**Six-rotor inspection drone: product brief**

**Who and why**
- Power-line operators fly inspections and pull pilot lines with their own crews, and repair the aircraft themselves.
- They need one battery multirotor that carries a camera or drops a line, and travels in a van.

**Flight**
- Six rotors, 1,000 mm between opposite rotor axes
- Payload 1.5 kg
- Hover 26 minutes without payload, drawing 650 W
- At most 7 kg with battery, without payload

**Must fit**
- Stocked propellers: 16 x 5.5 inch, 4 mm bore, two M3 holes 12 mm apart
- Stocked packs: 22.2 V, 16 Ah, 1.93 kg, 74 mm wide, 65 mm high, 180 to 200 mm long, AS150 plug; changed without opening the body
- Camera mounts for two 12 mm rails, 34 mm between centres, with 180 mm free below
- Line rings up to 6 mm thick, pulling 50 N, dropped by radio

**Handling and landing**
- Stows, propellers off, in a case 750 x 450 x 550 mm inside
- Takes 50 N up or down at any rotor
- Lands at 1.5 m/s with full payload and flies again
- Holds its pack at 5 g fore and aft
- Works outdoors in sun, dust and light rain

**Repair**
- One damaged arm, with its motor, is changed in 30 minutes with hand tools, leaving the other five in place

**Volume and cost**
- 150 a year
- Airframe parts, without motors, electronics and pack: €900 a set
- Special tooling for the whole product: €6,000

**Maker**
- We assemble, wire and flight-test. Our own shop and regular suppliers cover casting, composites, machining, moulding, sheet work, forming, extrusion, printing, springs, rubber, circuit boards and finishing.

# The design

**What flight and handling ask**

I plan on 5.5 kg ready to fly, so 7.0 kg with payload. I plan on 27 N a rotor at full thrust: 6 x 27 = 162 N against 69 N of weight, a ratio of 2.4. On the arms, the handling load exceeds thrust. I take 52 N at a rotor, 385 mm from its hinge: 20 N m.

A 1.5 m/s landing brings 0.5 x 7 x 1.5² = 7.9 J. I size each of two legs for 900 N. The pack at 5 g pushes with 1.93 x 9.81 x 5 = 95 N.

**Getting 1.4 metres into the case**

Spread, the aircraft measures 1,406 mm over the blade tips.

| Choice | Option | Result |
|---|---|---|
| Stowing | Arms fold down | About 650 x 355 x 480 mm: fits |
| | Arms fold sideways by 90° | Rotor axes stay √(115² + 385²) = 402 mm from the centre, over 800 mm across: too wide |
| | Arms pull off | Fits, but six power plugs are opened at every outing |
| Pack | Under the frame | Changed from the nose, body shut |
| | On top | Takes the satellite receiver's view of the sky |
| Arm tube | 6061, 25 x 0.8 mm | 57 g each |
| | Carbon, 25 x 1 mm | Saves about 90 g over six, at a higher price |

The cost aim decides for aluminium tube. The folded arms reach 109 mm below the skids, so the aircraft is folded and carried on its back.

**A hinge that flight holds shut**

The hinge pin lies 16 mm below the arm's axis. Thrust therefore presses two set screws in the arm socket against the fork, 27.5 mm above the pin: 20 N m / 0.0275 m = 730 N over both. They also take out play. The latch works only when the arm is pushed down.

Its hardest case is the arm's own inertia at touchdown, estimated at 35 N m. Less 1.7 N m of hinge friction, at 32.3 mm, that is 1,030 N on the hook. This calls for 7075.

Disc springs press two bronze flanges on the socket with 750 N. I estimate 1.7 N m of friction against 1.3 N m of arm weight, so an unlatched arm stays where it is put.

**Arms and rotors**

At the socket's mouth, 52 N x 362 mm on a section modulus of 357 mm³ gives 53 MPa. Stiffness, not strength, sets the tube. Full thrust bends it 27 x 362³ / (3 x 69,000 x 4,457) = 1.4 mm; a 20 x 1 tube would bend 2.3 mm.

The bought 340 rpm/V motors give 0.33 N m steady and 0.55 N m peak. Hover needs an estimated 0.2 N m, and with payload 0.2 x 7 / 5.5 = 0.25 N m. At that rate 27 N asks 0.2 x 27 / 9 = 0.6 N m, just over the peak, which gives 9 x 0.55 / 0.2 = 24.8 N, so full thrust is to be tested. The motor's own bearings carry the propeller.

Each speed controller sits in its pod, on a thin metal cover in the rotor's wash.

**Two plates and a lift-off skin**

The forks stand between two plates. Their mid-planes are 38.75 mm apart, so 20 N m becomes about 520 N in each. Thrust pulls the lower plate, which is 4 mm laminate and also insulates under the power board. It compresses the upper one, 1.5 mm aluminium.

The shell and canopy carry no arm load. Injection moulds for them would break the tooling limit, so both are vacuum-formed.

**Legs**

The leg leans 23.5°. At the bracket's mouth, 900 x sin 23.5° x 251 mm on 270 mm³ gives 334 MPa, plus 14 MPa of direct load. The skid sees 450 N x 97 mm / 116 mm³ = 376 MPa. Both are 7075, which yields near 500 MPa. The leg brackets share the side forks' screws.

**Pack, rails and a line to drop**

The tray hangs 77 mm below the frame. The pack enters over an 8 mm front bar with 4 mm to spare, then drops behind it. The rear stop has five places, 5 mm apart.

A servo draws a bolt across an 8 mm gap. A 12 mm crank and 36 mm link move it 14 mm in 90°. Shut, crank and link lie in line, so a push along the bolt cannot turn the servo. At a friction coefficient of 0.25, bushes and ring resist with 0.25 x (60 + 10 + 50) = 30 N. The worst crank angle gives a lever of 12.6 mm: 0.38 N m, against 0.65 N m rated.

**Leads across the fold**

Power and signal run inside the tubes. They cross 16 mm above the pin, so a 90° fold draws 16 x π/2 = 25 mm; a twisted bow behind the hinge supplies it. Six motors at 20 A make 120 A. The plug is good for 150 A and the board for 140 A, with a 30 A fuse and an XT30 plug for each arm.

**Pieces for 150 a year**

| Pieces | Material | Process and what it asks |
|---|---|---|
| Lower plate, tray, controller carrier | Phenolic laminate | Routed flat; rounded inside corners |
| Upper plate, front bar | 6061-T6 | Laser-cut, flat |
| Pod covers, release link | 5052-H32 | Laser-cut, flat |
| Forks, sockets, pods, brackets, hangers, clamps | 6061-T6 | Milled; cutter radii in pockets |
| Latches | 7075-T6 | Milled |
| Arm tubes; struts and skids | 6061-T6; 7075-T6 | Sawn; arms and struts drilled in jigs |
| Payload rails | Phenolic laminate | Sawn tube |
| Shell, canopy | ASA | Vacuum-formed with draft, then routed |
| Tees, rear stop, lead guards | PA12 | Powder-printed; no tool |
| Tray posts, propeller caps | 6061-T6 | Turned |
| Hinge bushes; release bushes | Phosphor bronze; acetal | Turned |
| Release bolt, latch pins | 303 stainless | Turned |
| Gasket, filters, battery mat and bar pad | Foam | Laser-cut |
| Skid sleeves, lead bushes | Foam | Cut from tube |
| Nose panel; thermal pads | ASA; silicone | Laser-cut |
| Latch springs | 304 stainless | Coiled |
| Power board | FR4, heavy copper | Etched and soldered |

Motors, propellers, controllers, radios, servo, disc springs and screws are bought.

**Build and repair**

Posts and power board go on the lower plate first. Arms are built complete on their forks and screwed on, the two side arms by the same screws as their leg brackets. Then come the deck, shell, rack, canopy, propellers and pack.

To change an arm, eight screws free canopy and shell. The shell's lamp and the arm are unplugged, the arm's cable tie is cut, and the hinge pin is drawn out along a groove in the lower plate.

**Check against the brief**

| Target | Verdict |
|---|---|
| Six rotors, 1,000 mm; propeller, pack, rail and ring fits | Met: axes 2 x 500 mm apart; 4 mm pilot, two M3 at 12 mm; 88 mm between the posts for the 74 mm pack, stops for 180 to 200 mm; 12 mm rails at 34 mm; 8 mm gap for 6 mm rings |
| 1.5 kg payload | Met on thrust: at the motors' peak, 24.8 N a rotor, 2.2 to 1 as planned, 1.9 to 1 if the aircraft weighs 6.3 kg; full thrust to be tested |
| 7 kg | Planned at 5.5 kg; my sum of pieces is nearer 6.3 kg. Within the limit as drawn, to be weighed with the thicker plate and forks |
| 650 W, 26 min | Missed by my sum of pieces: at 6.3 kg, 650 x (6.3 / 5.5)^1.5 = 800 W, and 355 Wh x 0.8 / 800 W = 21 min. At the planned 5.5 kg it would be 26 min. Before release 0.8 kg must come off, plus what the thicker plate and forks below add, and carbon arm tubes give only 90 g of it: where the other 0.7 kg comes from has still to be worked out; or you must accept 21 min at 800 W |
| Pack change, body shut | Met: 5 mm of lift in a 9 mm gap, and the plug is outside at the tail |
| 180 mm free below the rails | Met with the line release taken off: 199 mm under the hangers. With it on, 162 mm |
| 50 N line, dropped by radio | Met on torque; drop to be tested |
| Case | Met: 647 x 352 x 477 mm in 750 x 450 x 550 mm |
| 50 N at a rotor | To be tested; tube at 53 MPa |
| 1.5 m/s landing | Missed as drawn: the upper plate and the forks may take a set, see below. To be tested once they are thicker |
| Pack at 5 g | To be tested; front bar about 120 MPa |
| Sun, dust, light rain | To be tested |
| Arm change in 30 min | To be timed |
| €900 a set | Not costed; served by aluminium tube and flat-cut plates. The parts must be priced before release |
| €6,000 tooling | Not costed; served by vacuum forming and printing. Forming tools and jigs are still to be added up |

The full landing may leave a set in the upper plate at the side forks' screws. A landing on one skid may do the same at the latch's notch. Before release the whole upper plate, since it is cut flat, and the forks under the notch must be made thicker, which adds some weight, and sized for a landing at 6.3 + 1.5 = 7.8 kg. How thick has still to be worked out, from the bending at the side forks' screws in a level landing and at the latch's notch in a landing on one skid. A leg's load grows with the root of the mass, to 900 x √(7.8 / 7.0) = 950 N: 397 MPa in the skid, still under 500. The model does not have these changes yet: it still has the 1.5 mm upper plate and the thinner forks, and the 0.8 kg has not been taken off it.

These weak spots stay open:
- The leg screws must be class 12.9, at an estimated 810 MPa, or 855 MPa when landing at 7.8 kg. The landing test must include a check of them for stretch.
- On its latch an arm rings at an estimated 29 Hz, which limits the attitude control: its gains must be set to suit, and flight-tested.
- With no mast, the compass sees an estimated 4 µT from the leads at full thrust, and needs correction by current, which has yet to be calibrated.
- Stowing means undoing twelve propeller screws, which wears their locking patches. The manual must have a screw replaced once it turns in without drag.

design.py (build123d, millimetres) builds the pieces and their assembly, and ends with product, the parts list, where each made piece names the folder of its shop programs. Its other words: bodies: what moves as one, the first standing still; joins: how the copies of a body hold; joints: a tree, each at 0 in the pose drawn; after: joints that move first; holds_by: the pair that keeps a setting, or hand, or load; lifted: off the floor for this move; stops: copies that meet at the end of a range; loops: pins that close a linkage; springs: their two ends; cables: drawn only; order: each copy with the way it comes from, and how far; show: about six seconds of the product at work; in_place: wound, tied or threaded where it sits; yearly: how many are made in a year; spec: the ratings, loads, sizes and flows of such a product; drives: what moves each axis; tools: tool points with their payload; balances: it walks, flies, swims or balances. Part 1 of 3:

FILE: design.py
"""Six-rotor inspection drone: 1,000 mm wheelbase, 16 inch propellers, folding arms, line release."""

import functools
import math

from build123d import *


# ---------------------------------------------------------------- sizes
# Layout. Heights count from the plane of the arms; the nose, with the red pods, points to -y.
ROTOR_R = 500
ARM_COUNT = 6
ARM_STEP = 360 / ARM_COUNT
SIDE_ARMS, RED_ARMS = (0, 3), (4, 5)
BLADE_ANGLES = (85, -30, 36, 89, -32, 34)
M3_CLEAR, M3_CORE, LEAD_IN = 3.4, 2.5, 0.4
THREAD, THREAD_RUNOUT = 7.5, 1.5  # blind M3 holes: tapped depth, and drilled depth beyond it
SINK_D = 2.24 * 3  # head of an ISO 10642 M3
TUBE_PLAY, BOND_PLAY, CLOCK_HOLE = 0.1, 0.2, 3.1  # clamped seats, bonded seats, and the hole by which a screw clocks a tube

# Centre frame
GAP = 36  # between the plates
LOWER_T, UPPER_T = 4, 1.5  # the lower plate is laminate, in tension; the upper one aluminium, as stiff as carbon against buckling
UNDERSIDE, DECK = -GAP / 2 - LOWER_T, GAP / 2 + UPPER_T
LOWER_REACH, UPPER_REACH, SHELL_REACH = (128, 122), (121.5, 115.5), (125, 119)  # to the arm faces, to the faces between
NOTCH_W, PIN_WAY_W, PIN_WAY_DEPTH = 56, 9, 2.5  # each hinge pin is drawn out along a groove
DRAIN_R, DRAIN_L, DRAIN_W = 72, 40, 20
HAND_R, HAND_REACH, HAND_W, SPOKE_W = 28, (80, 62, 62, 80, 80, 80), 36, 8  # a window over each arm's plug
SKIN, SKIN_DRAFT, SKIN_EDGE, SKIN_CORNER = 1.5, 3, 3.5, 6
STANDOFF_D, CLAMP_STANDOFF, SHELL_STANDOFF = 5.4, 4, 8  # the shell stands on these, clear of the forks' screws
CLINCH = 0.08  # a standoff's head, sunk into the plate, is drawn as a collar so much larger than its hole
SHELL_TOP, SHELL_HEM = GAP / 2 + CLAMP_STANDOFF + SKIN, 0.5 - GAP / 2
SHELL_SCREW, SHELL_TAB_D = (44, 85), 14
GATE_W, GATE_TOP = 35, 18.7  # openings for the arms
VENT_L, VENT_H, VENT_Z = 58, 18, 0
VENT_ANGLES = (30, 150, 210, 330)
NOSE_SIZE, NOSE_Z, NOSE_SCREW, NOSE_HOLE = (78, 25, 1), 6, (34, 8), 2.7
NOSE_SEAL = 0.1  # the panel is bedded on a film of sealant
FILTER_T, FILTER_LAP = 2, 3
LIP_INSET, LIP_H, LIP_EDGE, HATCH_INSET = 3.5, SHELL_STANDOFF - CLAMP_STANDOFF, 3.5, 9
CANOPY_W, CANOPY_L, CANOPY_H = 160, 215, 20
CANOPY_SIDE_R, CANOPY_END_R, CANOPY_CORNER_R = 300, 150, 38
CANOPY_CROWN_R, CANOPY_SHOULDER_R, CANOPY_DRAFT = 1000, 10, 12
CANOPY_FLANGE, EAR_W, EAR_REACH = 2, 26, 90
CANOPY_SHEET = 1.7  # the dome thins as it is drawn; rim and ears keep the sheet's thickness
GASKET_T, GASKET_SQUEEZED, GASKET_W = 3, 2, 5
CLAMP_X, CLAMP_L, CLAMP_W, CLAMP_H = 84, 26, 47, 5

HINGE_R, PIN_Z, PIN_D, PIN_THREAD = 115, -16, 4, 7
FOLD, SIDE_FOLD = 90, 68  # the side arms come to lie on the legs
HEEL, STOP_GAP = 5, 0.3  # from the pin to the fork's stop face; two set screws bridge the gap, and take the latch's play out
SOCKET_BACK, STOP_SCREW_AT, STOP_SCREW_L = STOP_GAP - HEEL, 11.5, 6
SOCKET_W, SOCKET_BLOCK, SOCKET_END, COLLAR_D = 29, 8, 23, 30
SOCKET_WALL, SOCKET_WAY, WAY_CHAMFER, ROOT_SCREW_X, ROOT_SCREW_L = 2, 19, 0.8, 5, 10
SLIT = 2
# Disc springs press two bronze flanges on the socket with 750 N. They hold 1.7 N m; the arm's weight asks 1.3 at most.
FRICTION_D, FRICTION_T, FRICTION_SEAT, FRICTION_L = 12, 1.2, 6, 9.4
DISC_D, DISC_BORE, DISC_T, DISC_NEST, DISC_CONE = 8, 4.2, 0.4, 4, 0.07  # DIN 2093 A 8, whose cone is 0.2 high when free
DISC_STACK, PIN_L = 2 * (DISC_NEST * DISC_T + DISC_CONE), 50
FORK_BACK, FORK_FRONT, FORK_STEP, FORK_W = -27, 6, -8, 45
FORK_GAP = SOCKET_W + 2 * FRICTION_T + 0.1
FORK_SCREW_Y, FORK_TOP_X, FORK_BOTTOM_X = 19, (-14, 0), (-23, -14)
FORK_WAY_W, FORK_WAY_Z, FORK_SILL = FORK_GAP, (-12.5, 9.5), -10
FORK_WINDOW_X, FORK_WINDOW_Z = (-20, -1), (-8.5, 9)
LATCH_X, LATCH_REACH, LATCH_T, LATCH_BED, LATCH_SWING = -12, 14, 2.8, 15, 20
LATCH_TAIL, LATCH_TAIL_W, FINGER_L, FINGER_DROP = 13, 4, 5.5, 4
LATCH_PIN_D, LATCH_PIN_L, JOURNAL_D, JOURNAL_L, PIN_HEAD_D, PIN_HEAD_T = 4, 5.5, 5, 2.1, 6.5, 0.8
LATCH_PIN_PRESS, JOURNAL_PLAY, SOCKET_PIN_BORE = 0.03, 0.05, PIN_D + 0.03
LUG_W, LUG_TOP = 5, 17.5
# The latch's spring gives 16.5 N shut: 165 N mm on the latch, 6 N at its tab.
SPRING_X, SPRING_Z, SPRING_D, SPRING_WIRE, SPRING_COILS, SPRING_FREE = -10, 13.8, 4.8, 0.7, 12, 22
SPRING_BORE, SPRING_PLUG_D, SPRING_PLUG_L, SPRING_THREAD = 5, 6, 5, 7
SPRING_FITTED = (FORK_W - LATCH_TAIL_W) / 2 - SPRING_PLUG_L

# Arm tube and motor pod. Pod lengths count from the motor's axis.
TUBE_D, TUBE_WALL = 25, 0.8  # full thrust bends it 1.4 mm; it rings at 38 Hz, between the attitude loop and the rotor's speeds
TUBE_START, POD_BORE_END = SOCKET_WALL - HEEL, -38
TUBE_L = ROTOR_R + POD_BORE_END - HINGE_R - TUBE_START
BUSH_T, BUSH_BORE = 13, 6  # grips the loom, holds it off the socket, and covers the root screw's tip
POD_D, POD_TOP, POD_BOTTOM, POD_WALL, POD_DECK = 60, 6, -12, 2, 2
BARREL_D, BARREL_START, BARREL_END = 30, -70, -36
WING_X, WING_W = -59, 36
WING_HOLES = {4: [(-47, 16), (-41.8, 16.3)], 5: [(-35.8, 16.4), (-29.6, 16.6)]}  # lighten the wings from below
POD_CLOCK_X, POD_CLOCK_SEAT = -54, 17
KEEL_W, KEEL_Z, KEEL_END = 13, -22, -57
POD_PINCH_X, POD_PINCH_Z = (-66.7, -60.3), -18.3
SEAT_D, NUT_SEAT_D = 6, 7  # spot faces under screws and nuts
POD_WAY_D, POD_WAY_Z, LEAD_SLOT_X, LEAD_SLOT = 12, -4, -32.25, (5.5, 17)  # an XT30 plug passes the hole, an MR30 the slot
GROMMET_PANEL, GROMMET_LIP, GROMMET_ROOM = 1.5, 1.5, 16
POD_VENT_D, POD_VENT_Z, POD_VENT_STEP, POD_VENT_COUNT = 2, (-4.5, -8.5), 8, 6
COVER_T, COVER_SCREW_R, COVER_SCREW_ANGLES = 1, 26.5, (0, 135, 225)
GUARD_L, GUARD_W, GUARD_H, GUARD_WALL, GUARD_PLAY = 20, 7.2, 9.5, 0.8, 0.3
ESC_SIZE, ESC_X, PAD_T = (42, 24, 7), 1, 0.5

# Motor, a bought unit
MOTOR_D, MOTOR_H, MOTOR_PCD = 56, 25, 25  # base: four M3 on a 25 mm circle
BASE_D, BASE_T, BASE_HUB_D, BASE_HUB_H, BASE_STEP_D, BASE_TUBE_D, BASE_H = 55, 1.5, 31, 5.5, 20, 16, 20
STATOR_D, STATOR_Z, STATOR_H, STATOR_SLOTS, POLES = 50, 9, 10, 24, 28
RING_Z, RING_TOP, RING_BORE, AIR_GAP = 4.8, 22, 54, 0.3
BELL_T, BELL_BOSS_D, BELL_STEP_D, BELL_SEAT = 2, 20, 26, 40
BELL_DIMPLES, BELL_DIMPLE_DEPTH = 6, 1
SHAFT_D, SHAFT_END, SHAFT_TOP = 5, -2, 46.5
PILOT_D, PROP_SCREW_PITCH = 4, 12  # propeller seat: 4 mm pilot, two M3 at 12 mm
PILOT_HOLE, PROP_SCREW_HOLE, PROP_THREAD = 4.1, 3.2, 8.5
HUB_T, CAP_D, CAP_T, CAP_CHAMFER = 4, 20, 3, 0.8
# Blade, 16 x 5.5 inch: radius, leading edge, trailing edge, angle, camber, thickness, thickness of the edges
BLADE = [
    (20, 10.5, -10.5, 0, 0, HUB_T, HUB_T),
    (29, 11, -11.5, 6, 0.2, 3.9, 2.6),
    (40, 11.5, -15, 14, 0.7, 3.7, 1.4),
    (54, 13, -20.5, 18, 1.3, 3.5, 1),
    (70, 14.5, -24, 17, 1.7, 3.2, 0.9),
    (88, 15, -24, 14, 1.7, 2.9, 0.9),
    (110, 15, -21, 11.5, 1.5, 2.6, 0.9),
    (134, 14, -17, 9.5, 1.3, 2.2, 0.9),
    (158, 13, -13, 8, 1, 1.9, 0.9),
    (180, 11.5, -9.5, 7, 0.8, 1.6, 0.9),
    (195, 9, -7.5, 6.5, 0.5, 1.4, 0.9),
    (203, 3.5, -6.5, 6.3, 0.3, 1.1, 0.9),
]

# Landing gear. Lengths count down the strut from the lower plate.
# Touching down at 1.5 m/s with the full payload puts up to 900 N on a leg: 340 MPa in the strut and 380 in the skid, which yield at 500.
LEG_X, LEG_ANGLE = 91, 23.5
STRUT_D, STRUT_WALL, STRUT_L, STRUT_TOP = 20, 1, 290, -14
FLANGE_X, FLANGE_W, FLANGE_T = (-15, 15.5), 46, 6
LEG_BLOCK, LEG_BARREL_D, LEG_END, LEG_WAY = 26, 25, -62, 16
LEG_KEEL, LEG_KEEL_TOP, LEG_PINCH_X, LEG_PINCH_Z = 19, -38, 15.6, (-44, -56)
LEG_BOLT_Z, LEG_BOLT_GRIP = -24, 24
TEE_FLOOR, TEE_H, TEE_L, TEE_WALL, TEE_WEB, TEE_SCREW = 9, 38, 48, 2.6, 11, (17.5, 14)
TEE_PLAY, TEE_BOLT_Z, TEE_BOSS_D, TEE_BOSS_L = 0.2, 23, 8, 29
SKID_D, SKID_WALL, SKID_L = 12, 1.5, 344
SLEEVE_D, SLEEVE_BORE, SLEEVE_L, SLEEVE_START = 25, 11.6, 98, 72
LEG_L = STRUT_L - STRUT_TOP + TEE_FLOOR
ARM_Z = SLEEVE_D / 2 + LEG_L * math.cos(math.radians(LEG_ANGLE)) - UNDERSIDE

# Rack
POST_D, POST_L, POST_X, POST_Y = 8, 77, 48, 72
TRAY_W, TRAY_Y, TRAY_T = 112, (-80, 130), 3
TRAY_TOP = UNDERSIDE - POST_L
BATTERY_SIZE, MAT_W, MAT_T = (74, 180, 65), 70, 3
BAR_Y, BAR_PAD_T = -POST_Y - POST_D / 2, 2  # foam keeps the pack off the front bar
BATTERY_FRONT = BAR_Y + BAR_PAD_T
BATTERY_REAR = BATTERY_FRONT + BATTERY_SIZE[1]
BAR_T, BAR_H, BAR_SCREW_Z, BAR_EAR = 3, 8, 12, 16  # the pack goes in over the front bar, and drops behind it
STOP_T, STOP_H, STOP_EAR, STOP_SCREW, STOP_STEP, STOP_PLACES = 3, 16, (12, 24), (44, -18), 5, 5  # the rear stop, for packs up to 200 long
STRAP_W, STRAP_T, STRAP_Y = 20, 1.2, (-45, 52)
RAIL_D, RAIL_WALL, RAIL_X, RAIL_Z, RAIL_Y = 12, 2, 17, -11, (-93, 117)
HANGER_W, HANGER_H, HANGER_T, HANGER_SCREW_X, HANGER_Y = 68, 20, 8, 29, (-70, 111)

# Line release, from the tray's underside
RELEASE_W, RELEASE_Y, RELEASE_BOTTOM, RELEASE_SCREW_Y = 16, (-9, 103), -57, (4, 96)
LINE_GAP, GUIDE_END, RELEASE_THREAD = 8, 25, 7
GUIDE_D, GUIDE_PRESS, GUIDE_FLANGE = 7, 0.08, (10, 1)  # acetal bushes, in which the bolt runs dry
SERVO_Y, SERVO_Z, SERVO_LEAD_Z, SERVO_HOLES = 81, -36, -13, [(x, y) for x in (-34.85, 14.65) for y in (-5, 5)]
HORN_FACE, HORN_T, CRANK, RELEASE_SWING = 16.6, 3, 12, 90
LINK_L, LINK_W, LINK_T, PIVOT_D = 36, 9, 2, 4
BOLT_D, BOLT_HEAD_D, BOLT_HEAD, BOLT_FLAT, BOLT_L = 5, 8, (-6, 4), 1.5, 42
BOLT_Z = SERVO_Z - HORN_FACE + BOLT_FLAT

# Electrics
BOARD_REACH, BOARD_T, BOARD_HOLES, BOARD_HOLE, BOARD_POST = 44, 1.6, 45, 3.2, 8  # four M3 on a 45 mm square
BOARD_Z = -GAP / 2 + BOARD_POST
XT30_R, XT30_PITCH, XT30_PIN, XT30_HOLE, XT30_MATED = 37, 5, 1.6, 1.8, 15  # Amass XT30UPB-F
XT30_W, MR30_W, MR30_PITCH, PLUG_H, PLUG_L, PLUG_NOSE, PLUG_Y = 10.2, 11.5, 3.5, 5.2, 9, 6, 6
POWER_D, PHASE_D, THROTTLE_D, FEED_D = 2.8, 2.3, 1.6, 6.5  # over the insulation: 16 AWG, 18 AWG, a signal pair, 8 AWG
LOOM_D, LOOM_TWISTS, TIE_R, TIE_W, TIE_T, TIE_HOLE = 7, 3, 48, 2.5, 1, 3
LOOM_BOW = [(49, 2, 8), (60, 21, -1), (76, 20, -5)]  # along the arm from the centre, across, up
FEED_PITCH, FEED_Y, FEED_PIN, FEED_HOLE, FEED_H, FEED_BARREL = 15, 28, 4.2, 4.5, 4.5, 12
FEED_PADS = [(-FEED_PITCH / 2, FEED_Y), (FEED_PITCH / 2, FEED_Y)]
PILOT_OUTLET, SERVO_OUTLET, PAYLOAD_OUTLET = (-27, 10), (27, -10), (-27, -9)
AS150_Y, AS150_SIZE, AS150_SCREWS, AS150_NOSE, AS150_GRIP = 118, (30, 26, 15), (-7, -19), (10, 12), 20  # its mouth looks out at the tail
SENSOR_Y, SENSOR_SIZE, SENSOR_EYE = 72, (16, 10, 19), 10.5
SERVO_WAY, SERVO_WAY_D = (48, 22), 10  # with room beside the servo's lead for a payload's
LAMP_X, LAMP_Z, LAMP_HOLE, LAMP_TAPE = -20, 9, 8, 0.15
DAMPER_X, DAMPER_Y, DAMPER_H, DAMPER_NECK = 23, 13, 6, 4
CARRIER_SIZE = (56, 46, 1.5)
PILOT_SIZE, TAPE_T = (36, 50, 12), 1
PILOT_Z = DECK + DAMPER_H + CARRIER_SIZE[2] + TAPE_T
GROMMET_Y, GROMMET_HOLE, GROMMET_BORE = 64, 12, 8
GNSS_Y, RADIO_X, RADIO_Y, RADIO_SIZE = -75, 21, 70, (22, 36, 10)

BOTTOM, TOP = (Align.CENTER, Align.CENTER, Align.MIN), (Align.CENTER, Align.CENTER, Align.MAX)


# ---------------------------------------------------------------- shared sketches and features
def outline(*corners):
    """A polygon through (x, y) or (x, y, radius)."""
    with BuildSketch() as sketch:
        Polygon(*[c[:2] for c in corners], align=None)
        for x, y, radius in (c for c in corners if len(c) == 3):
            fillet(sketch.vertices().sort_by_distance((x, y, 0))[0], radius)
    return sketch.sketch


def window(xs, ys, radius=0):
    """A rectangle between two x and two y."""
    corners = [(xs[0], ys[0]), (xs[1], ys[0]), (xs[1], ys[1]), (xs[0], ys[1])]
    return outline(*[(*c, radius) if radius else c for c in corners])


def both(width):
    return -width / 2, width / 2


def polar(radius, angle):
    return radius * math.cos(math.radians(angle)), radius * math.sin(math.radians(angle))


def tapped(places, depth=THREAD, d=3, core=M3_CORE):
    """Blind tapped holes that enter at each place, against its z."""
    with Locations(*places):
        Cylinder(d / 2, depth, align=TOP, mode=Mode.SUBTRACT)
        Cylinder(core / 2, depth + THREAD_RUNOUT, align=TOP, mode=Mode.SUBTRACT)


def facing(point, direction):
    return Plane(point, z_dir=direction).location


def turned(*profile):
    """A solid of revolution about z from (radius, z)."""
    section = Plane.XZ * outline(*profile)
    with BuildPart() as piece:
        revolve(section, Axis.Z)
    return piece.part


def tube(d, bore, length):
    with BuildPart() as piece:
        with BuildSketch():
            Circle(d / 2)
            Circle(bore / 2, mode=Mode.SUBTRACT)
        extrude(amount=length)
    return piece.part


def sheet(sketch, thickness):
    with BuildPart() as piece:
        extrude(sketch, amount=thickness, dir=(0, 0, 1))
    return piece.part


def twelve_sides(reach, grow=0, corner=SKIN_CORNER):
    """The centre frame in plan: six short faces at the arms and six long ones between them."""
    with BuildSketch() as sketch:
        RegularPolygon(reach[0] + grow, ARM_COUNT, major_radius=False, rotation=ARM_STEP / 2)
        RegularPolygon(reach[1] + grow, ARM_COUNT, major_radius=False, mode=Mode.INTERSECT)
        fillet(sketch.vertices(), corner + grow)
    return sketch.sketch


def fork_holes(xs, arms=range(ARM_COUNT)):
    """Where the forks' screws stand in plan."""
    return [tuple(Vector(HINGE_R + x, y).rotate(Axis.Z, k * ARM_STEP))[:2] for k in arms for x in xs for y in both(2 * FORK_SCREW_Y)]


def square(x, y):
    return [(a, b) for a in (-x, x) for b in (-y, y)]


# ---------------------------------------------------------------- centre frame
def lower_outline():
    notch = window((HINGE_R + FORK_STEP - 0.2, 150), both(NOTCH_W), 2.5)
    plan = twelve_sides(LOWER_REACH)
    with BuildSketch() as sketch:
        add(plan)
        with PolarLocations(0, ARM_COUNT):
            add(notch, mode=Mode.SUBTRACT)
    return sketch.sketch


def lower_openings():  # cooling air, drains, and the way down for the servo's lead
    with BuildSketch() as sketch:
        with Locations(*[polar(DRAIN_R, a) for a in VENT_ANGLES]):  # round, where the plate carries the legs' load to the next forks
            Circle(DRAIN_W / 2)
        with Locations((0, -DRAIN_R)):
            SlotOverall(DRAIN_L, DRAIN_W)
        RectangleRounded(32, 76, 8)
        RectangleRounded(76, 32, 8)
        with Locations(SERVO_WAY):
            Circle(SERVO_WAY_D / 2)
    return sketch.sketch


def pin_ways():
    with BuildSketch() as sketch:
        with PolarLocations(HINGE_R, ARM_COUNT):
            RectangleRounded(PIN_WAY_W, 2 * NOTCH_W + 8, 3)
    return sketch.sketch


SLANT_ARMS = [k for k in range(ARM_COUNT) if k not in SIDE_ARMS]
BOARD_SCREWS, SOCKET_SCREWS = square(BOARD_HOLES / 2, BOARD_HOLES / 2), [(0, AS150_Y + y) for y in AS150_SCREWS]
LOWER_SINKS = fork_holes(FORK_BOTTOM_X, SLANT_ARMS) + BOARD_SCREWS + SOCKET_SCREWS  # no head stands out over the pack
LOWER_HOLES = LOWER_SINKS + fork_holes(FORK_BOTTOM_X, SIDE_ARMS) + square(POST_X, POST_Y)


def drilled_plate(plan, openings, holes, thickness):
    with BuildPart() as plate:
        extrude(plan, amount=thickness, dir=(0, 0, 1))
        extrude(openings, amount=thickness, dir=(0, 0, 1), mode=Mode.SUBTRACT)
        for d, places in holes.items():
            with Locations(*places):
                Hole(d / 2)
    return plate.part


def make_lower_plate():
    blank, grooves = drilled_plate(lower_outline(), lower_openings(), {M3_CLEAR: LOWER_HOLES}, LOWER_T), Pos(0, 0, LOWER_T) * pin_ways()
    with BuildPart() as plate:
        add(blank)
        extrude(grooves, amount=PIN_WAY_DEPTH, dir=(0, 0, -1), mode=Mode.SUBTRACT)
        with Locations(*[facing((x, y, 0), (0, 0, -1)) for x, y in LOWER_SINKS]):
            CounterSinkHole(M3_CLEAR / 2, SINK_D / 2, LOWER_T, 90)
    return plate.part


def hand_window(reach):
    """Its inner end narrows between two spokes."""
    slope, spoke = math.tan(math.radians(ARM_STEP / 2)), SPOKE_W / 2 / math.cos(math.radians(ARM_STEP / 2))
    side = [(HAND_R, spoke - HAND_R * slope, 3), ((HAND_W / 2 + spoke) / slope, -HAND_W / 2, 6), (reach, -HAND_W / 2, 10)]
    return outline(*side, *[(x, -y, r) for x, y, r in reversed(side)])


CLAMP_HOLES = [(8, y) for y in both(2 * FORK_SCREW_Y)]
CLAMP_SCREWS, SHELL_SCREWS = square(CLAMP_X + CLAMP_HOLES[0][0], FORK_SCREW_Y), square(*SHELL_SCREW)
SHELL_HOLES = CLAMP_SCREWS + SHELL_SCREWS


def upper_outline():
    plan, windows = twelve_sides(UPPER_REACH), [Rot(0, 0, k * ARM_STEP) * hand_window(reach) for k, reach in enumerate(HAND_REACH)]
    with BuildSketch() as sketch:
        add(plan)
        add(windows, mode=Mode.SUBTRACT)
        Circle(HAND_R - SPOKE_W, mode=Mode.SUBTRACT)
        for d, places in {M3_CLEAR: fork_holes(FORK_TOP_X), DAMPER_NECK: square(DAMPER_X, DAMPER_Y), GROMMET_HOLE: [(0, GROMMET_Y)]}.items():
            with Locations(*places):
                Circle(d / 2, mode=Mode.SUBTRACT)
        with PolarLocations(TIE_R, ARM_COUNT, ARM_STEP / 2), GridLocations(LOOM_D + TIE_T, 1, 2, 1):
            Circle(TIE_HOLE / 2, mode=Mode.SUBTRACT)
    return sketch.sketch


def make_upper_plate():
    plan = upper_outline()
    with BuildPart() as plate:
        extrude(plan, amount=UPPER_T, dir=(0, 0, 1))
        with Locations(*SHELL_HOLES):
            Hole(STANDOFF_D / 2)
    return plate.part


def make_standoff(length):
    barrel, head = STANDOFF_D / 2, (STANDOFF_D + CLINCH) / 2
    return turned((1.5, 0), (head, 0), (head, UPPER_T), (barrel, UPPER_T + LEAD_IN), (barrel, length), (1.5, length))


def canopy_plan(inset=0):
    """A barrel shape of four long arcs and four corner arcs."""
    side, end = Vector(CANOPY_W / 2 - CANOPY_SIDE_R, 0), Vector(0, CANOPY_L / 2 - CANOPY_END_R)  # centres of the long arcs
    to_side, to_end, apart = CANOPY_SIDE_R - CANOPY_CORNER_R, CANOPY_END_R - CANOPY_CORNER_R, (end - side).length
    turn = math.degrees(math.acos((to_side**2 + apart**2 - to_end**2) / (2 * to_side * apart)))
    corner = side + (end - side).normalized().rotate(Axis.Z, turn) * to_side
    a, b = (corner + (corner - centre).normalized() * (CANOPY_CORNER_R - inset) for centre in (side, end))
    with BuildSketch() as sketch:
        with BuildLine():
            RadiusArc((a.X, -a.Y), a, inset - CANOPY_SIDE_R)
            RadiusArc(a, b, inset - CANOPY_CORNER_R)
            RadiusArc(b, (-b.X, b.Y), inset - CANOPY_END_R)
            RadiusArc((-b.X, b.Y), (-a.X, a.Y), inset - CANOPY_CORNER_R)
            RadiusArc((-a.X, a.Y), -a, inset - CANOPY_SIDE_R)
            RadiusArc(-a, -b, inset - CANOPY_CORNER_R)
            RadiusArc(-b, (b.X, -b.Y), inset - CANOPY_END_R)
            RadiusArc((b.X, -b.Y), (a.X, -a.Y), inset - CANOPY_CORNER_R)
        make_face()
    return sketch.sketch


def shell_body(wall, bottom):
    """The shell's outside, or with wall its inside, down to bottom."""
    top = SHELL_TOP - wall
    plans = [Pos(0, 0, z) * twelve_sides(SHELL_REACH, (SHELL_TOP - z) * math.tan(math.radians(SKIN_DRAFT)) - wall) for z in (bottom, top)]
    lip = [Pos(0, 0, top + h) * canopy_plan(LIP_INSET + wall + h / 5) for h in (0, LIP_H)]
    with BuildPart() as body:
        loft(plans, ruled=True)
        fillet(body.edges().group_by(Axis.Z)[-1], SKIN_EDGE - wall)
        loft(lip, ruled=True)
        fillet(body.edges().group_by(Axis.Z)[-1], LIP_EDGE - wall)
    return body.part


def skirt(angle, z=VENT_Z):
    """The outside of a long face of the shell: x level, y up the face, z outward."""
    reach = SHELL_REACH[1] + (SHELL_TOP - z) * math.tan(math.radians(SKIN_DRAFT))
    return Rot(0, 0, angle + 90) * Pos(0, -reach, z) * Rot(90 - SKIN_DRAFT, 0, 0)


LAMP, NOSE = skirt(90, LAMP_Z) * Pos(-LAMP_X, 0, 0), skirt(270, NOSE_Z)
SHELL_SLOTS = [*((a, VENT_Z) for a in VENT_ANGLES), (270, NOSE_Z)]  # the vents, and a service opening behind the nose panel
TAIL_GATE_W, TAIL_GATE_TOP = AS150_SIZE[0] + 3, AS150_SIZE[2] + 1.5 - GAP / 2  # for the battery's plug


def hatch_outline():
    """Four tabs stand into it, and take the shell's screws under the canopy."""
    plan = canopy_plan(HATCH_INSET)
    with BuildSketch() as sketch:
        add(plan)
        with Locations(*SHELL_SCREWS):
            Circle(SHELL_TAB_D / 2, mode=Mode.SUBTRACT)
        fillet([v for v in sketch.vertices() if plan.wire().distance_to(v) < 0.01 and min(math.dist((v.X, v.Y), at) for at in SHELL_SCREWS) < SHELL_TAB_D / 2 + 0.01], 4.2)
    return sketch.sketch


def make_shell():
    outside, inside, hatch = shell_body(0, SHELL_HEM), shell_body(SKIN, -GAP), hatch_outline()
    with BuildPart() as shell:
        add(outside)
        add(inside, mode=Mode.SUBTRACT)
        extrude(hatch, amount=GAP, dir=(0, 0, 1), mode=Mode.SUBTRACT)
        with Locations((0, 0, GATE_TOP)), PolarLocations(SHELL_REACH[0] + 2.5, ARM_COUNT):
            Box(10, GATE_W, 2 * GAP, align=TOP, mode=Mode.SUBTRACT)
        with Locations((0, SHELL_REACH[1], TAIL_GATE_TOP)):
            Box(TAIL_GATE_W, 10, GAP, align=TOP, mode=Mode.SUBTRACT)
        with BuildSketch(*[Plane(skirt(*slot)) for slot in SHELL_SLOTS]):
            SlotOverall(VENT_L, VENT_H)
        extrude(amount=2 * SKIN, both=True, mode=Mode.SUBTRACT)
        with Locations(*[(x, y, SHELL_TOP + LIP_H) for x, y in SHELL_HOLES]):
            Hole(M3_CLEAR / 2, LIP_H + 2 * SKIN)
        with Locations(LAMP):  # the lamp's lead
            Hole(LAMP_HOLE / 2, 2 * SKIN)
        with Locations(NOSE), Locations(*square(*NOSE_SCREW)):
            Hole(NOSE_HOLE / 2, 2 * SKIN)
    return shell.part


def nose_outline():
    with BuildSketch() as sketch:
        RectangleRounded(*NOSE_SIZE[:2], 3)
        with Locations(*square(*NOSE_SCREW)):
            Circle(NOSE_HOLE / 2, mode=Mode.SUBTRACT)
    return sketch.sketch


def make_nose_panel():
    return sheet(nose_outline(), NOSE_SIZE[2])


def filter_outline():
    return SlotOverall(VENT_L + 2 * FILTER_LAP, VENT_H + 2 * FILTER_LAP)


def make_vent_filter():
    return sheet(filter_outline(), FILTER_T)


def canopy_dome(wall):
    """The canopy's outside, or with wall its inside, on z = 0."""
    lean = math.tan(math.radians(CANOPY_DRAFT))
    plans = [Pos(0, 0, z) * canopy_plan(wall + z * lean) for z in (0, CANOPY_H + 2)]
    with BuildPart() as dome:
        loft(plans, ruled=True)
        with Locations((0, 0, CANOPY_H - CANOPY_CROWN_R)):
            Sphere(CANOPY_CROWN_R - wall, rotation=(90, 0, 0), mode=Mode.INTERSECT)
        fillet(dome.faces().filter_by(GeomType.SPHERE)[0].edges(), CANOPY_SHOULDER_R - wall)
    return dome.part


def canopy_rim():
    plan = canopy_plan(-CANOPY_FLANGE)
    with BuildSketch() as sketch:
        add(plan)
        Rectangle(2 * EAR_REACH, EAR_W)
        fillet([v for v in sketch.vertices() if abs(abs(v.Y) - EAR_W / 2) < 0.01], 2.2)
    return sketch.sketch


def make_canopy():
    outside, inside, rim = canopy_dome(0), canopy_dome(SKIN), canopy_rim()
    with BuildPart() as canopy:
        add(outside)
        extrude(rim, amount=CANOPY_SHEET, dir=(0, 0, 1))
        add(inside, mode=Mode.SUBTRACT)
    return canopy.part


def gasket_outline():
    return canopy_plan(-CANOPY_FLANGE) - canopy_plan(GASKET_W - CANOPY_FLANGE)


def make_canopy_gasket():
    return sheet(gasket_outline(), GASKET_T)


def clamp_plan():
    return window((0, CLAMP_L), both(CLAMP_W), 2.5)


def clamp_recess():
    return window((11.5, CLAMP_L - 3.5), both(CLAMP_W - 13), 2.2)


def clamp_relief():
    return window((-6, EAR_REACH - CLAMP_X + 0.5), both(EAR_W + 0.4), 2.2)


CLAMP_RECESS, CLAMP_SINK = 2, 2


def make_canopy_clamp():
    plan, recess, relief = clamp_plan(), Pos(0, 0, CLAMP_H - CLAMP_RECESS) * clamp_recess(), clamp_relief()
    with BuildPart() as clamp:
        extrude(plan, amount=CLAMP_H)
        extrude(recess, amount=CLAMP_RECESS, mode=Mode.SUBTRACT)
        extrude(relief, amount=GASKET_SQUEEZED + CANOPY_SHEET, mode=Mode.SUBTRACT)  # takes the canopy's ear
        with Locations(*[(x, y, CLAMP_H) for x, y in CLAMP_HOLES]):
            CounterBoreHole(M3_CLEAR / 2, SEAT_D / 2, CLAMP_SINK)
    return clamp.part


# ---------------------------------------------------------------- arm hinge
def fork_plan():
    return window((FORK_BACK, FORK_FRONT), both(FORK_W), 2)


def fork_way():
    return Plane.YZ * window(both(FORK_WAY_W), FORK_WAY_Z, 4.2)


def fork_window():
    return Plane.XZ * window(FORK_WINDOW_X, FORK_WINDOW_Z, 4.2)


LATCH_WIDE = Vector(-LATCH_TAIL, -LATCH_TAIL_W / 2).rotate(Axis.Z, LATCH_SWING).Y


def latch_bed():
    """The channel in which the latch swings; its walls stop the tail at both ends."""
    shut = LATCH_TAIL_W / 2
    return Pos(LATCH_X, 0) * outline((-26, LATCH_WIDE), (26, LATCH_WIDE), (26, 16.2), (0, 16.2, 3), (-6, 7.5, 3), (-8, shut), (-26, shut))


def finger_way():
    """The latch's finger hangs through here, in front of the spring's bore."""
    return window((FORK_BACK - 10, LATCH_X - 4.3), (LATCH_WIDE, LATCH_TAIL_W / 2), 2.7)


def fork_wells():
    """Lightening beside the latch's bed."""
    return window((-17.5, -8), (-15.2, LATCH_WIDE - 1.2), 2.7) + window((FORK_BACK - 10, -19.5), (6, 15.2), 2.7)


def fork_arch():
    """The floor is open between the side frames, behind the sill that stops the folded arm."""
    return window((FORK_BACK - 15, FORK_SILL), both(FORK_GAP - 2), 4.2)


FORK_TOP_HOLES = [(x, y) for x in FORK_TOP_X for y in both(2 * FORK_SCREW_Y)]
FORK_BOTTOM_HOLES = [(x, y) for x in FORK_BOTTOM_X for y in both(2 * FORK_SCREW_Y)]
SPRING_MOUTH = (LATCH_X + SPRING_X, -FORK_W / 2, SPRING_Z)


def make_fork():
    plan, way, side = Pos(0, 0, UNDERSIDE) * fork_plan(), fork_way(), fork_window()
    from_above, arch = [Pos(0, 0, LATCH_BED) * latch_bed(), finger_way(), fork_wells()], fork_arch()
    with BuildPart() as fork:
        extrude(plan, amount=GAP + LOWER_T)
        with Locations((FORK_STEP, 0, -GAP / 2)):  # the step that sits in the plate's notch
            Box(GAP, 2 * FORK_W, LOWER_T, align=(Align.MAX, Align.CENTER, Align.MAX), mode=Mode.SUBTRACT)
        with Locations((-HEEL, 0, 0)):
            Box(GAP, FORK_GAP, 2 * GAP, align=(Align.MIN, Align.CENTER, Align.CENTER), mode=Mode.SUBTRACT)
        extrude(way, amount=GAP, both=True, mode=Mode.SUBTRACT)
        extrude(side, amount=FORK_W, both=True, mode=Mode.SUBTRACT)
        for pocket in from_above:
            extrude(pocket, amount=GAP, dir=(0, 0, 1), mode=Mode.SUBTRACT)
        extrude(arch, amount=GAP, dir=(0, 0, -1), mode=Mode.SUBTRACT)
        with Locations((LATCH_X, 0, LATCH_BED)):
            Hole(LATCH_PIN_D / 2, LATCH_BED)
        with Locations(facing(SPRING_MOUTH, (0, -1, 0))):
            CounterBoreHole(SPRING_BORE / 2, SPRING_PLUG_D / 2, SPRING_THREAD, FORK_W / 2 - LATCH_TAIL_W)
        with Locations(facing((0, 0, PIN_Z), (0, 1, 0))):
            Hole(FRICTION_SEAT / 2)
        top, bottom = [Pos(x, y, GAP / 2) for x, y in FORK_TOP_HOLES], [facing((x, y, -GAP / 2), (0, 0, -1)) for x, y in FORK_BOTTOM_HOLES]
        tapped(top[2:] + bottom[:2])
        with Locations(*top[:2], *bottom[2:]):  # tapped through into the window
            Hole(1.5, GAP / 2)
    return fork.part


FRICTION_BARREL = FRICTION_SEAT - 0.03
FRICTION_OUTSIDE = [(FRICTION_BARREL / 2 - 0.2, FRICTION_L), (FRICTION_BARREL / 2, FRICTION_L - LEAD_IN), (FRICTION_BARREL / 2, FRICTION_T), (FRICTION_D / 2, FRICTION_T)]
FRICTION_RIM = [(FRICTION_D / 2 - 1, 0), (FRICTION_D / 2, LEAD_IN)]
FRICTION_FLAT = 0.05 - HEEL


def make_friction_bush():
    """It floats in the fork's cheek and carries the pin. Its flange rubs on the socket, and has a flat that lies on the fork's sill."""
    body = turned((PIN_D / 2, 0), *FRICTION_RIM, *reversed(FRICTION_OUTSIDE), (PIN_D / 2, FRICTION_L))
    with BuildPart() as bush:
        add(body)
        split(bisect_by=Plane.YZ.offset(FRICTION_FLAT))
    return bush.part


def make_hinge_spring():  # two nests of four discs, rim to rim, are drawn as one piece at their fitted height
    bore, rim, middle, land = DISC_BORE / 2, DISC_D / 2, DISC_STACK / 2, 0.6
    half = [(bore, middle - DISC_CONE), (bore, 0), (bore + land, 0), (rim, DISC_CONE)]
    return turned((rim - land, middle), *half, *[(r, DISC_STACK - z) for r, z in reversed(half)])


LATCH_PIN_SHANK, LATCH_PIN_JOURNAL = (LATCH_PIN_D + LATCH_PIN_PRESS) / 2, (JOURNAL_D - JOURNAL_PLAY) / 2
LATCH_PIN_STEPS = [
    (LATCH_PIN_SHANK - 0.3, -LATCH_PIN_L), (LATCH_PIN_SHANK, 0.6 - LATCH_PIN_L), (LATCH_PIN_SHANK, 0), (LATCH_PIN_JOURNAL, 0), (LATCH_PIN_JOURNAL, JOURNAL_L), (PIN_HEAD_D / 2, JOURNAL_L),
]


def make_latch_pin():
    """Pressed in up to its shoulder, on z = 0; its head keeps the latch on the fork."""
    top = JOURNAL_L + PIN_HEAD_T
    return turned((0, -LATCH_PIN_L), *LATCH_PIN_STEPS, (PIN_HEAD_D / 2, top), (0, top))


def latch_outline():
    """A hook with a deep back and an arched throat, which holds the arm up at touchdown."""
    tail, hook = LATCH_TAIL_W / 2, LATCH_REACH + 0.02
    return outline(
        (-LATCH_TAIL, -tail), (-5.5, -tail, 1.6), (-3, -4.6, 3), (5, -4.6, 3), (5, 4, 5), (12, 4, 4), (hook, 2.9, 1.6),
        (hook, -1.5), (15.5, -1.5), (22.5, 3.4, 3), (29, 3.4, 1.5), (29, 6.4, 1.5), (6, 14.6, 6), (-5.5, tail, 1.6), (-LATCH_TAIL, tail),
    )


def latch_finger():
    return window((-LATCH_TAIL, FINGER_L - LATCH_TAIL), both(LATCH_TAIL_W))


LATCH_SINK_D, LATCH_SINK = PIN_HEAD_D + 0.3, PIN_HEAD_T + 0.05


def make_latch():
    plan, finger = latch_outline(), latch_finger()
    with BuildPart() as latch:
        extrude(plan, amount=LATCH_T)
        extrude(finger, amount=-FINGER_DROP)
        with Locations((0, 0, LATCH_T)):
            CounterBoreHole(JOURNAL_D / 2, LATCH_SINK_D / 2, LATCH_SINK)
    return latch.part


def make_latch_spring():  # the coil is drawn as its envelope
    return tube(SPRING_D, SPRING_D - 2 * SPRING_WIRE, SPRING_FITTED)


def socket_side():
    low = PIN_Z - HEEL
    return Plane.XZ * outline((SOCKET_BACK, low, 6), (SOCKET_BLOCK, low, 1), (SOCKET_BLOCK, SOCKET_W / 2), (SOCKET_BACK, SOCKET_W / 2))


def collar_section():
    with BuildSketch() as sketch:
        Circle(COLLAR_D / 2)
        Rectangle(SOCKET_W, SOCKET_W, mode=Mode.INTERSECT)
    return Plane.YZ * sketch.sketch


def lug_plan():
    """Its outer face is an arc about the latch's pin, so that no load turns the latch."""
    with BuildSketch() as sketch:
        with Locations((LATCH_X, 0)):
            Circle(LATCH_REACH)
        with Locations((SOCKET_BACK, 0)):
            Rectangle(LATCH_REACH, LUG_W, align=(Align.MIN, Align.CENTER), mode=Mode.INTERSECT)
        chamfer(sketch.vertices().group_by(Axis.X)[0], 1)
    return sketch.sketch


ROOT_SCREW = (ROOT_SCREW_X, 0, PIN_Z - HEEL)
STOP_SCREWS = [(SOCKET_BACK, y, STOP_SCREW_AT) for y in both(2 * STOP_SCREW_AT)]


def make_socket():
    side, collar, lug = socket_side(), Pos(SOCKET_BLOCK, 0, 0) * collar_section(), Pos(0, 0, SOCKET_W / 2) * lug_plan()
    with BuildPart() as socket:
        extrude(side, amount=SOCKET_W / 2, both=True)
        extrude(collar, amount=SOCKET_END - SOCKET_BLOCK)
        extrude(lug, amount=LUG_TOP - SOCKET_W / 2)
        with Locations(facing((SOCKET_END, 0, 0), (1, 0, 0))):
            CounterBoreHole(SOCKET_WAY / 2, (TUBE_D + BOND_PLAY) / 2, SOCKET_END - TUBE_START)
        chamfer(socket.faces().sort_by(Axis.X)[-1].inner_wires()[0].edges(), LEAD_IN)
        chamfer(socket.faces().sort_by(Axis.X)[0].inner_wires()[0].edges(), WAY_CHAMFER)
        tapped([facing(place, (-1, 0, 0)) for place in STOP_SCREWS])
        with Locations(facing((0, 0, PIN_Z), (0, 1, 0))):
            Hole(SOCKET_PIN_BORE / 2)
        with Locations(facing(ROOT_SCREW, (0, 0, -1))):  # a set screw pegs the bonded tube, and ends at its wall
            Hole(1.5, HEEL - PIN_Z)
    return socket.part


# ---------------------------------------------------------------- arm and pod
TUBE_HOLES = [((1, 0), ROOT_SCREW_X - TUBE_START), ((0, 1), TUBE_L + POD_CLOCK_X - POD_BORE_END)]  # side and place; they set the motor upright


def make_arm_tube():
    stock = tube(TUBE_D, TUBE_D - 2 * TUBE_WALL, TUBE_L)
    with BuildPart() as arm:
        add(stock)
        with Locations(*[facing((x * TUBE_D / 2, y * TUBE_D / 2, z), (x, y, 0)) for (x, y), z in TUBE_HOLES]):
            Hole(CLOCK_HOLE / 2, TUBE_D / 4)
    return arm.part


BUSH_D = TUBE_D - 2 * TUBE_WALL + 0.6


def make_lead_bush():
    return tube(BUSH_D, BUSH_BORE, BUSH_T)


def pod_plan():
    wings = outline((WING_X, -WING_W / 2), (-10, -23), (-10, 23), (WING_X, WING_W / 2))
    with BuildSketch() as sketch:
        Circle(POD_D / 2)
        add(wings)
        fillet([v for v in sketch.vertices() if WING_X < v.X < 0], 40)
    return sketch.sketch


def barrel_section():
    """The socket with the keel that takes its pinch screws."""
    with BuildSketch() as sketch:
        Circle(BARREL_D / 2)
        Rectangle(KEEL_W, -KEEL_Z, align=(Align.CENTER, Align.MAX))
        fillet([v for v in sketch.vertices() if KEEL_Z < v.Y < -1], 4.2)
        fillet(sketch.vertices().group_by(Axis.Y)[0], 1)
    return Plane.YZ * sketch.sketch


def waist_section():
    """The socket where it runs between the wings, blended into their upper and lower faces."""
    wings, below = window(both(POD_D + 20), (POD_BOTTOM, POD_TOP)), window(both(POD_D), (KEEL_Z, 0))
    with BuildSketch() as sketch:
        Circle(BARREL_D / 2)
        add(below, mode=Mode.SUBTRACT)
        add(wings)
        Rectangle(KEEL_W, -KEEL_Z, align=(Align.CENTER, Align.MAX))
        fillet(sketch.vertices().group_by(Axis.Y)[0], 1)
        fillet([v for v in sketch.vertices() if abs(v.X) < BARREL_D / 2 and min(abs(v.Y - POD_TOP), abs(v.Y - POD_BOTTOM)) < 0.01], 4.2)
    return Plane.YZ * sketch.sketch


COVER_HOLES = [polar(COVER_SCREW_R, a) for a in COVER_SCREW_ANGLES]
MOTOR_HOLES = [polar(MOTOR_PCD / 2, a) for a in range(45, 360, 90)]
POD_VENTS = [(side + POD_VENT_STEP * (i - (POD_VENT_COUNT - 1) / 2), z) for side in (90, -90) for i in range(POD_VENT_COUNT) for z in POD_VENT_Z]
WING_PLACES = {d: [(x, side * y) for x, y in places for side in (-1, 1)] for d, places in WING_HOLES.items()}
WING_DEPTH = POD_TOP - POD_BOTTOM - 3
POD_ROOM_END, POD_SLIT_X = BARREL_END + 1, POD_BORE_END - 3
CLIP_ROOM_D, COVER_THREAD = 10, 6


def pod_room():
    neck = window((POD_ROOM_END, 0), both(20), 3.2)
    with BuildSketch() as sketch:
        Circle(POD_D / 2 - POD_WALL)
        add(neck)
        with Locations(*COVER_HOLES):
            Circle(3.2, mode=Mode.SUBTRACT)
        fillet([v for v in sketch.vertices() if abs(math.hypot(v.X, v.Y) - (POD_D / 2 - POD_WALL)) < 0.01 and abs(abs(v.Y) - 10) > 0.01], 3.2)
    return sketch.sketch


def lead_slot():
    return Pos(LEAD_SLOT_X, 0) * SlotOverall(LEAD_SLOT[1], LEAD_SLOT[0], rotation=90)


def make_pod():
    plan, room, slot = Pos(0, 0, POD_BOTTOM) * pod_plan(), Pos(0, 0, POD_BOTTOM) * pod_room(), lead_slot()
    barrel, waist = Pos(BARREL_START, 0, 0) * barrel_section(), Pos(WING_X, 0, 0) * waist_section()
    with BuildPart() as pod:
        extrude(waist, amount=BARREL_END - WING_X)
        extrude(plan, amount=POD_D, both=True, mode=Mode.INTERSECT)
        extrude(plan, amount=POD_TOP - POD_BOTTOM)
        extrude(barrel, amount=WING_X - BARREL_START)
        with Locations((KEEL_END, 0, -BARREL_D / 2)):
            Box(POD_D, POD_D, POD_D, align=(Align.MIN, Align.CENTER, Align.MAX), mode=Mode.SUBTRACT)
        with Locations(facing((BARREL_START, 0, 0), (-1, 0, 0))):
            Hole((TUBE_D + TUBE_PLAY) / 2, POD_BORE_END - BARREL_START)
        chamfer(pod.faces().sort_by(Axis.X)[0].inner_wires()[0].edges(), LEAD_IN)
        extrude(room, amount=POD_TOP - POD_DECK - POD_BOTTOM, mode=Mode.SUBTRACT)
        extrude(slot, amount=POD_TOP, mode=Mode.SUBTRACT)
        with Locations(facing((POD_BORE_END, 0, POD_WAY_Z), (-1, 0, 0))):
            CounterBoreHole(POD_WAY_D / 2, GROMMET_ROOM / 2, POD_ROOM_END - POD_BORE_END - GROMMET_PANEL, 5)
        with BuildSketch(Plane.XY):
            SlotCenterPoint((BARREL_START, 0), (POD_SLIT_X, 0), SLIT)
        extrude(amount=KEEL_Z, mode=Mode.SUBTRACT)
        with Locations(*[facing((x, KEEL_W / 2, POD_PINCH_Z), (0, 1, 0)) for x in POD_PINCH_X]):
            Hole(M3_CLEAR / 2, KEEL_W / 2)
            Hole(1.5, POD_D)
            Cylinder(SEAT_D / 2, KEEL_W, align=BOTTOM, mode=Mode.SUBTRACT)
        with Locations(facing((POD_CLOCK_X, POD_CLOCK_SEAT, 0), (0, 1, 0))):
            Hole(1.5, POD_CLOCK_SEAT)
            Cylinder(SEAT_D / 2, KEEL_W, align=BOTTOM, mode=Mode.SUBTRACT)
        for d, places in WING_PLACES.items():
            with Locations(*[(x, y, POD_BOTTOM) for x, y in places]):
                Cylinder(d / 2, WING_DEPTH, align=BOTTOM, mode=Mode.SUBTRACT)
        with Locations((0, 0, POD_TOP)):
            Hole(CLIP_ROOM_D / 2, POD_DECK)  # room for the shaft's clip
            with Locations(*MOTOR_HOLES):
                Hole(M3_CLEAR / 2, POD_DECK)
        tapped([facing((x, y, POD_BOTTOM), (0, 0, -1)) for x, y in COVER_HOLES], COVER_THREAD, 2.5, 2.05)
        with Locations(*[facing((*polar(POD_D / 2, a), z), (*polar(1, a), 0)) for a, z in POD_VENTS]):
            Hole(POD_VENT_D / 2, POD_WALL + 1)
    return pod.part


def cover_outline():
    neck = window((BARREL_END + 0.2, 0), both(24), 2)
    with BuildSketch() as sketch:
        Circle(POD_D / 2)
        add(neck)
        with Locations(*COVER_HOLES):
            Circle(2.7 / 2, mode=Mode.SUBTRACT)
        with GridLocations(1, 38, 1, 2):  # air out, and drains
            SlotOverall(20, 3, mode=Mode.SUBTRACT)
    return sketch.sketch


def make_pod_cover():
    return sheet(cover_outline(), COVER_T)

def make_lead_guard():
    """A hood whose spigot lines the pod's slot; its mouth holds the leads down, clear of the bell."""
    width, length = (size - GUARD_PLAY for size in LEAD_SLOT)
    spigot = POD_DECK - GUARD_PLAY
    with BuildPart() as guard:
        with BuildSketch():
            RectangleRounded(GUARD_W, GUARD_L, 3)
        extrude(amount=GUARD_H)
        fillet(guard.edges().group_by(Axis.Z)[-1], 2.5)
        with BuildSketch():
            SlotOverall(length, width, rotation=90)
        extrude(amount=-spigot)
        with BuildSketch(Plane.XY.offset(-spigot)):
            SlotOverall(length - 2 * GUARD_WALL, width - 2 * GUARD_WALL, rotation=90)
        extrude(amount=spigot + GUARD_H - 2, mode=Mode.SUBTRACT)
        Box(GUARD_W, 8.6, RING_Z - 0.8, align=(Align.MIN, Align.CENTER, Align.MIN), mode=Mode.SUBTRACT)
        Box(GUARD_W, PHASE_D - 0.3, spigot, align=(Align.MIN, Align.CENTER, Align.MAX), mode=Mode.SUBTRACT)  # the leads are pressed in from the side
    return guard.part


def plug_section(width, inset=0):
    """Across an XT30 or MR30: one end is rounded, and keys it."""
    x, y = width / 2 - inset, PLUG_H / 2 - inset
    return outline((-x, -y), (x, -y, 2 - inset), (x, y, 2 - inset), (-x, y))


def make_lead_plug(width):
    """Its leads enter at the origin, and its nose points along x."""
    grip, nose = Plane.YZ * plug_section(width), Plane.YZ * plug_section(width, 0.6)
    with BuildPart() as plug:
        extrude(grip, amount=PLUG_L)
        extrude(nose, amount=PLUG_L + PLUG_NOSE)
    return plug.part


SUPPLY_PLUG, PHASE_PLUG = (Pos(0, y, ESC_SIZE[2] + PLUG_H / 2 + 0.2) for y in both(2 * PLUG_Y))


def make_speed_controller():
    length, width, height = ESC_SIZE
    mouths = [at * (Plane.YZ.offset(PLUG_L) * plug_section(w, 0.62)) for at, w in ((SUPPLY_PLUG, XT30_W), (PHASE_PLUG, MR30_W))]
    with BuildPart() as esc:
        Box(length, width, height, align=BOTTOM)
        with Locations((PLUG_L, 0, height)):  # sockets for the supply and the motor
            Box(length / 2 - PLUG_L, width, PLUG_H + 0.4, align=(Align.MIN, Align.CENTER, Align.MIN))
        for mouth in mouths:
            extrude(mouth, amount=PLUG_NOSE + 0.5, mode=Mode.SUBTRACT)
        with Locations((0, -width / 2, height / 2)):  # socket for the throttle lead
            Box(6, 4, 3)
    return esc.part


def make_thermal_pad():
    return sheet(Rectangle(*ESC_SIZE[:2]), PAD_T)


# ---------------------------------------------------------------- motor and propeller
def make_motor_base():  # its two ball bearings are left undrawn
    bore = SHAFT_D / 2 + 0.05
    body = turned(
        (bore, 0), (BASE_D / 2, 0), (BASE_D / 2, BASE_T), (BASE_HUB_D / 2, BASE_T), (BASE_HUB_D / 2, BASE_HUB_H), (BASE_STEP_D / 2, BASE_HUB_H),
        (BASE_STEP_D / 2, STATOR_Z), (BASE_TUBE_D / 2, STATOR_Z), (BASE_TUBE_D / 2, BASE_H), (bore, BASE_H),
    )
    with BuildPart() as base:
        add(body)
        with Locations(*MOTOR_HOLES):
            Hole(1.5)
    return base.part


def make_motor_stator():
    with BuildPart() as stator:
        with BuildSketch():
            Circle(STATOR_D / 2)
            Circle(STATOR_D / 2 - 1.2, mode=Mode.SUBTRACT)
            with PolarLocations(STATOR_D / 2, STATOR_SLOTS, 180 / STATOR_SLOTS):
                Rectangle(4, 1.4, mode=Mode.SUBTRACT)
            with PolarLocations(20, STATOR_SLOTS):
                Rectangle(9, 2.4)
            Circle(16.5)
            Circle(BASE_TUBE_D / 2 + 0.02, mode=Mode.SUBTRACT)
        extrude(amount=STATOR_H)
        with Locations((0, 0, STATOR_H / 2)), PolarLocations(20.1, STATOR_SLOTS):  # coils
            Box(6.4, 4.2, STATOR_H + 4)
    return stator.part


def make_magnet_ring():
    with BuildPart() as ring:
        with BuildSketch(Plane.XY.offset(RING_Z)):
            Circle(MOTOR_D / 2)
            Circle(RING_BORE / 2, mode=Mode.SUBTRACT)
        extrude(amount=RING_TOP - RING_Z)
        with Locations((0, 0, STATOR_Z + STATOR_H / 2)), PolarLocations(STATOR_D / 2 + AIR_GAP, POLES):
            Box(2, 4.6, STATOR_H + 1, align=(Align.MIN, Align.CENTER, Align.CENTER))
    return ring.part


BELL_TOP = [
    (BELL_BOSS_D / 2 - 0.5, BELL_SEAT), (BELL_BOSS_D / 2, BELL_SEAT - 0.5), (BELL_BOSS_D / 2, MOTOR_H + 2), (BELL_STEP_D / 2, MOTOR_H + 2),
    (BELL_STEP_D / 2, MOTOR_H), (MOTOR_D / 2 - 1.2, MOTOR_H), (MOTOR_D / 2, MOTOR_H - 1.2),
]
BELL_ROOM_R, BELL_HUB_R = 25.3, 7
PROP_HOLES = [(x, 0) for x in both(PROP_SCREW_PITCH)]


def bell_dimple():
    """One of the recesses between the spokes; the top stays closed against rain."""
    wedge = outline((4, 0), (34, -30 * math.tan(math.pi / BELL_DIMPLES)), (34, 30 * math.tan(math.pi / BELL_DIMPLES)))
    with BuildSketch() as sketch:
        add(wedge)
        Circle(MOTOR_D / 2 - 3.5, mode=Mode.INTERSECT)
        Circle(BELL_STEP_D / 2 + 2.5, mode=Mode.SUBTRACT)
        fillet([v for v in sketch.vertices() if abs(v.Y) > 1], 2.2)
    return sketch.sketch


def make_motor_bell():
    """With its shaft, whose upper end is the propeller's pilot."""
    under, hub, pilot = MOTOR_H - BELL_T, BASE_H + 0.2, PILOT_D / 2
    body = turned(
        (0, SHAFT_TOP), (pilot - LEAD_IN, SHAFT_TOP), (pilot, SHAFT_TOP - LEAD_IN), (pilot, BELL_SEAT), *BELL_TOP, (MOTOR_D / 2, RING_TOP), (RING_BORE / 2, RING_TOP), (RING_BORE / 2, BASE_H),
        (BELL_ROOM_R, BASE_H), (BELL_ROOM_R, under), (BELL_HUB_R, under), (BELL_HUB_R, hub), (SHAFT_D / 2, hub), (SHAFT_D / 2, SHAFT_END), (0, SHAFT_END),
    )
    dimple = bell_dimple()
    with BuildPart() as bell:
        add(body)
        with BuildSketch(Plane.XY.offset(MOTOR_H)), PolarLocations(0, BELL_DIMPLES):
            add(dimple)
        extrude(amount=-BELL_DIMPLE_DEPTH, mode=Mode.SUBTRACT)
        tapped([(x, y, BELL_SEAT) for x, y in PROP_HOLES], PROP_THREAD)
    return bell.part


def blade_points(row, side, shares=(0, 0.15, 0.3, 0.45, 0.6, 0.72, 0.83, 0.93, 1)):
    """Points from the trailing to the leading edge on the blade's upper (1) or lower (-1) face, or midway (0)."""
    radius, lead, trail, angle, camber, thick, edge = row
    points = []
    for s in shares:
        y = trail + (lead - trail) * s
        half = edge / 2 + (thick - edge) / 2 * math.sin(math.pi * abs(s) ** 1.8)
        points.append((radius, y, y * math.tan(math.radians(angle)) + 4 * camber * s * (1 - s) + side * half))
    return points


def blade_section(row):
    upper, lower = blade_points(row, 1), blade_points(row, -1)
    knots = list(range(len(upper)))
    edges = [Edge.make_spline(lower, parameters=knots), Edge.make_line(lower[-1], upper[-1]), Edge.make_spline(upper[::-1], parameters=knots), Edge.make_line(upper[0], lower[0])]
    return Face(Wire(edges))


@functools.cache
def propeller_blank():
    """Two blades on a flat hub, turning anticlockwise seen from above."""
    blade = Solid.make_loft([blade_section(row).outer_wire() for row in BLADE])
    root, lead, trail = BLADE[0][:3]
    with BuildPart() as blank:
        Box(2 * root, lead - trail, HUB_T)
        with PolarLocations(0, 2):
            add(blade)
    return blank.part


def make_propeller_ccw():
    blank = propeller_blank()
    with BuildPart() as propeller:
        add(blank)
        Hole(PILOT_HOLE / 2)
        with Locations(*PROP_HOLES):
            Hole(PROP_SCREW_HOLE / 2)
    return propeller.part


def make_propeller_cw():
    other = make_propeller_ccw()
    with BuildPart() as propeller:
        add(mirror(other, Plane.XZ, mode=Mode.PRIVATE))
    return propeller.part


def make_propeller_cap():
    with BuildPart() as cap:
        Cylinder(CAP_D / 2, CAP_T, align=BOTTOM)
        chamfer(cap.edges().sort_by(Axis.Z)[-1], CAP_CHAMFER)
        Hole(PILOT_HOLE / 2)
        with Locations(*PROP_HOLES):
            Hole(PROP_SCREW_HOLE / 2)
    return cap.part


# ---------------------------------------------------------------- landing gear
FLANGE = Rot(0, LEG_ANGLE, 0)  # the lower plate's underside, seen from the strut
FLANGE_HOLES = [(HINGE_R + x - LEG_X, y) for x, y in FORK_BOTTOM_HOLES]


def flange_corners():
    places = [FLANGE * Pos(x, 0, z) for x, z in ((FLANGE_X[1], -FLANGE_T), (FLANGE_X[1], 0), (FLANGE_X[0], 0), (FLANGE_X[0], -FLANGE_T))]
    return [(p.position.X, p.position.Z) for p in places]


def leg_side():
    half = LEG_BLOCK / 2
    outer, *rest = flange_corners()
    ramp = LEG_KEEL_TOP + LEG_KEEL - half
    return Plane.XZ * outline((-half, LEG_END), (LEG_KEEL, LEG_END), (LEG_KEEL, LEG_KEEL_TOP), (half, ramp, 6), (half, STRUT_TOP), (*outer, 5.2), *rest, (-half, STRUT_TOP + 4, 6))
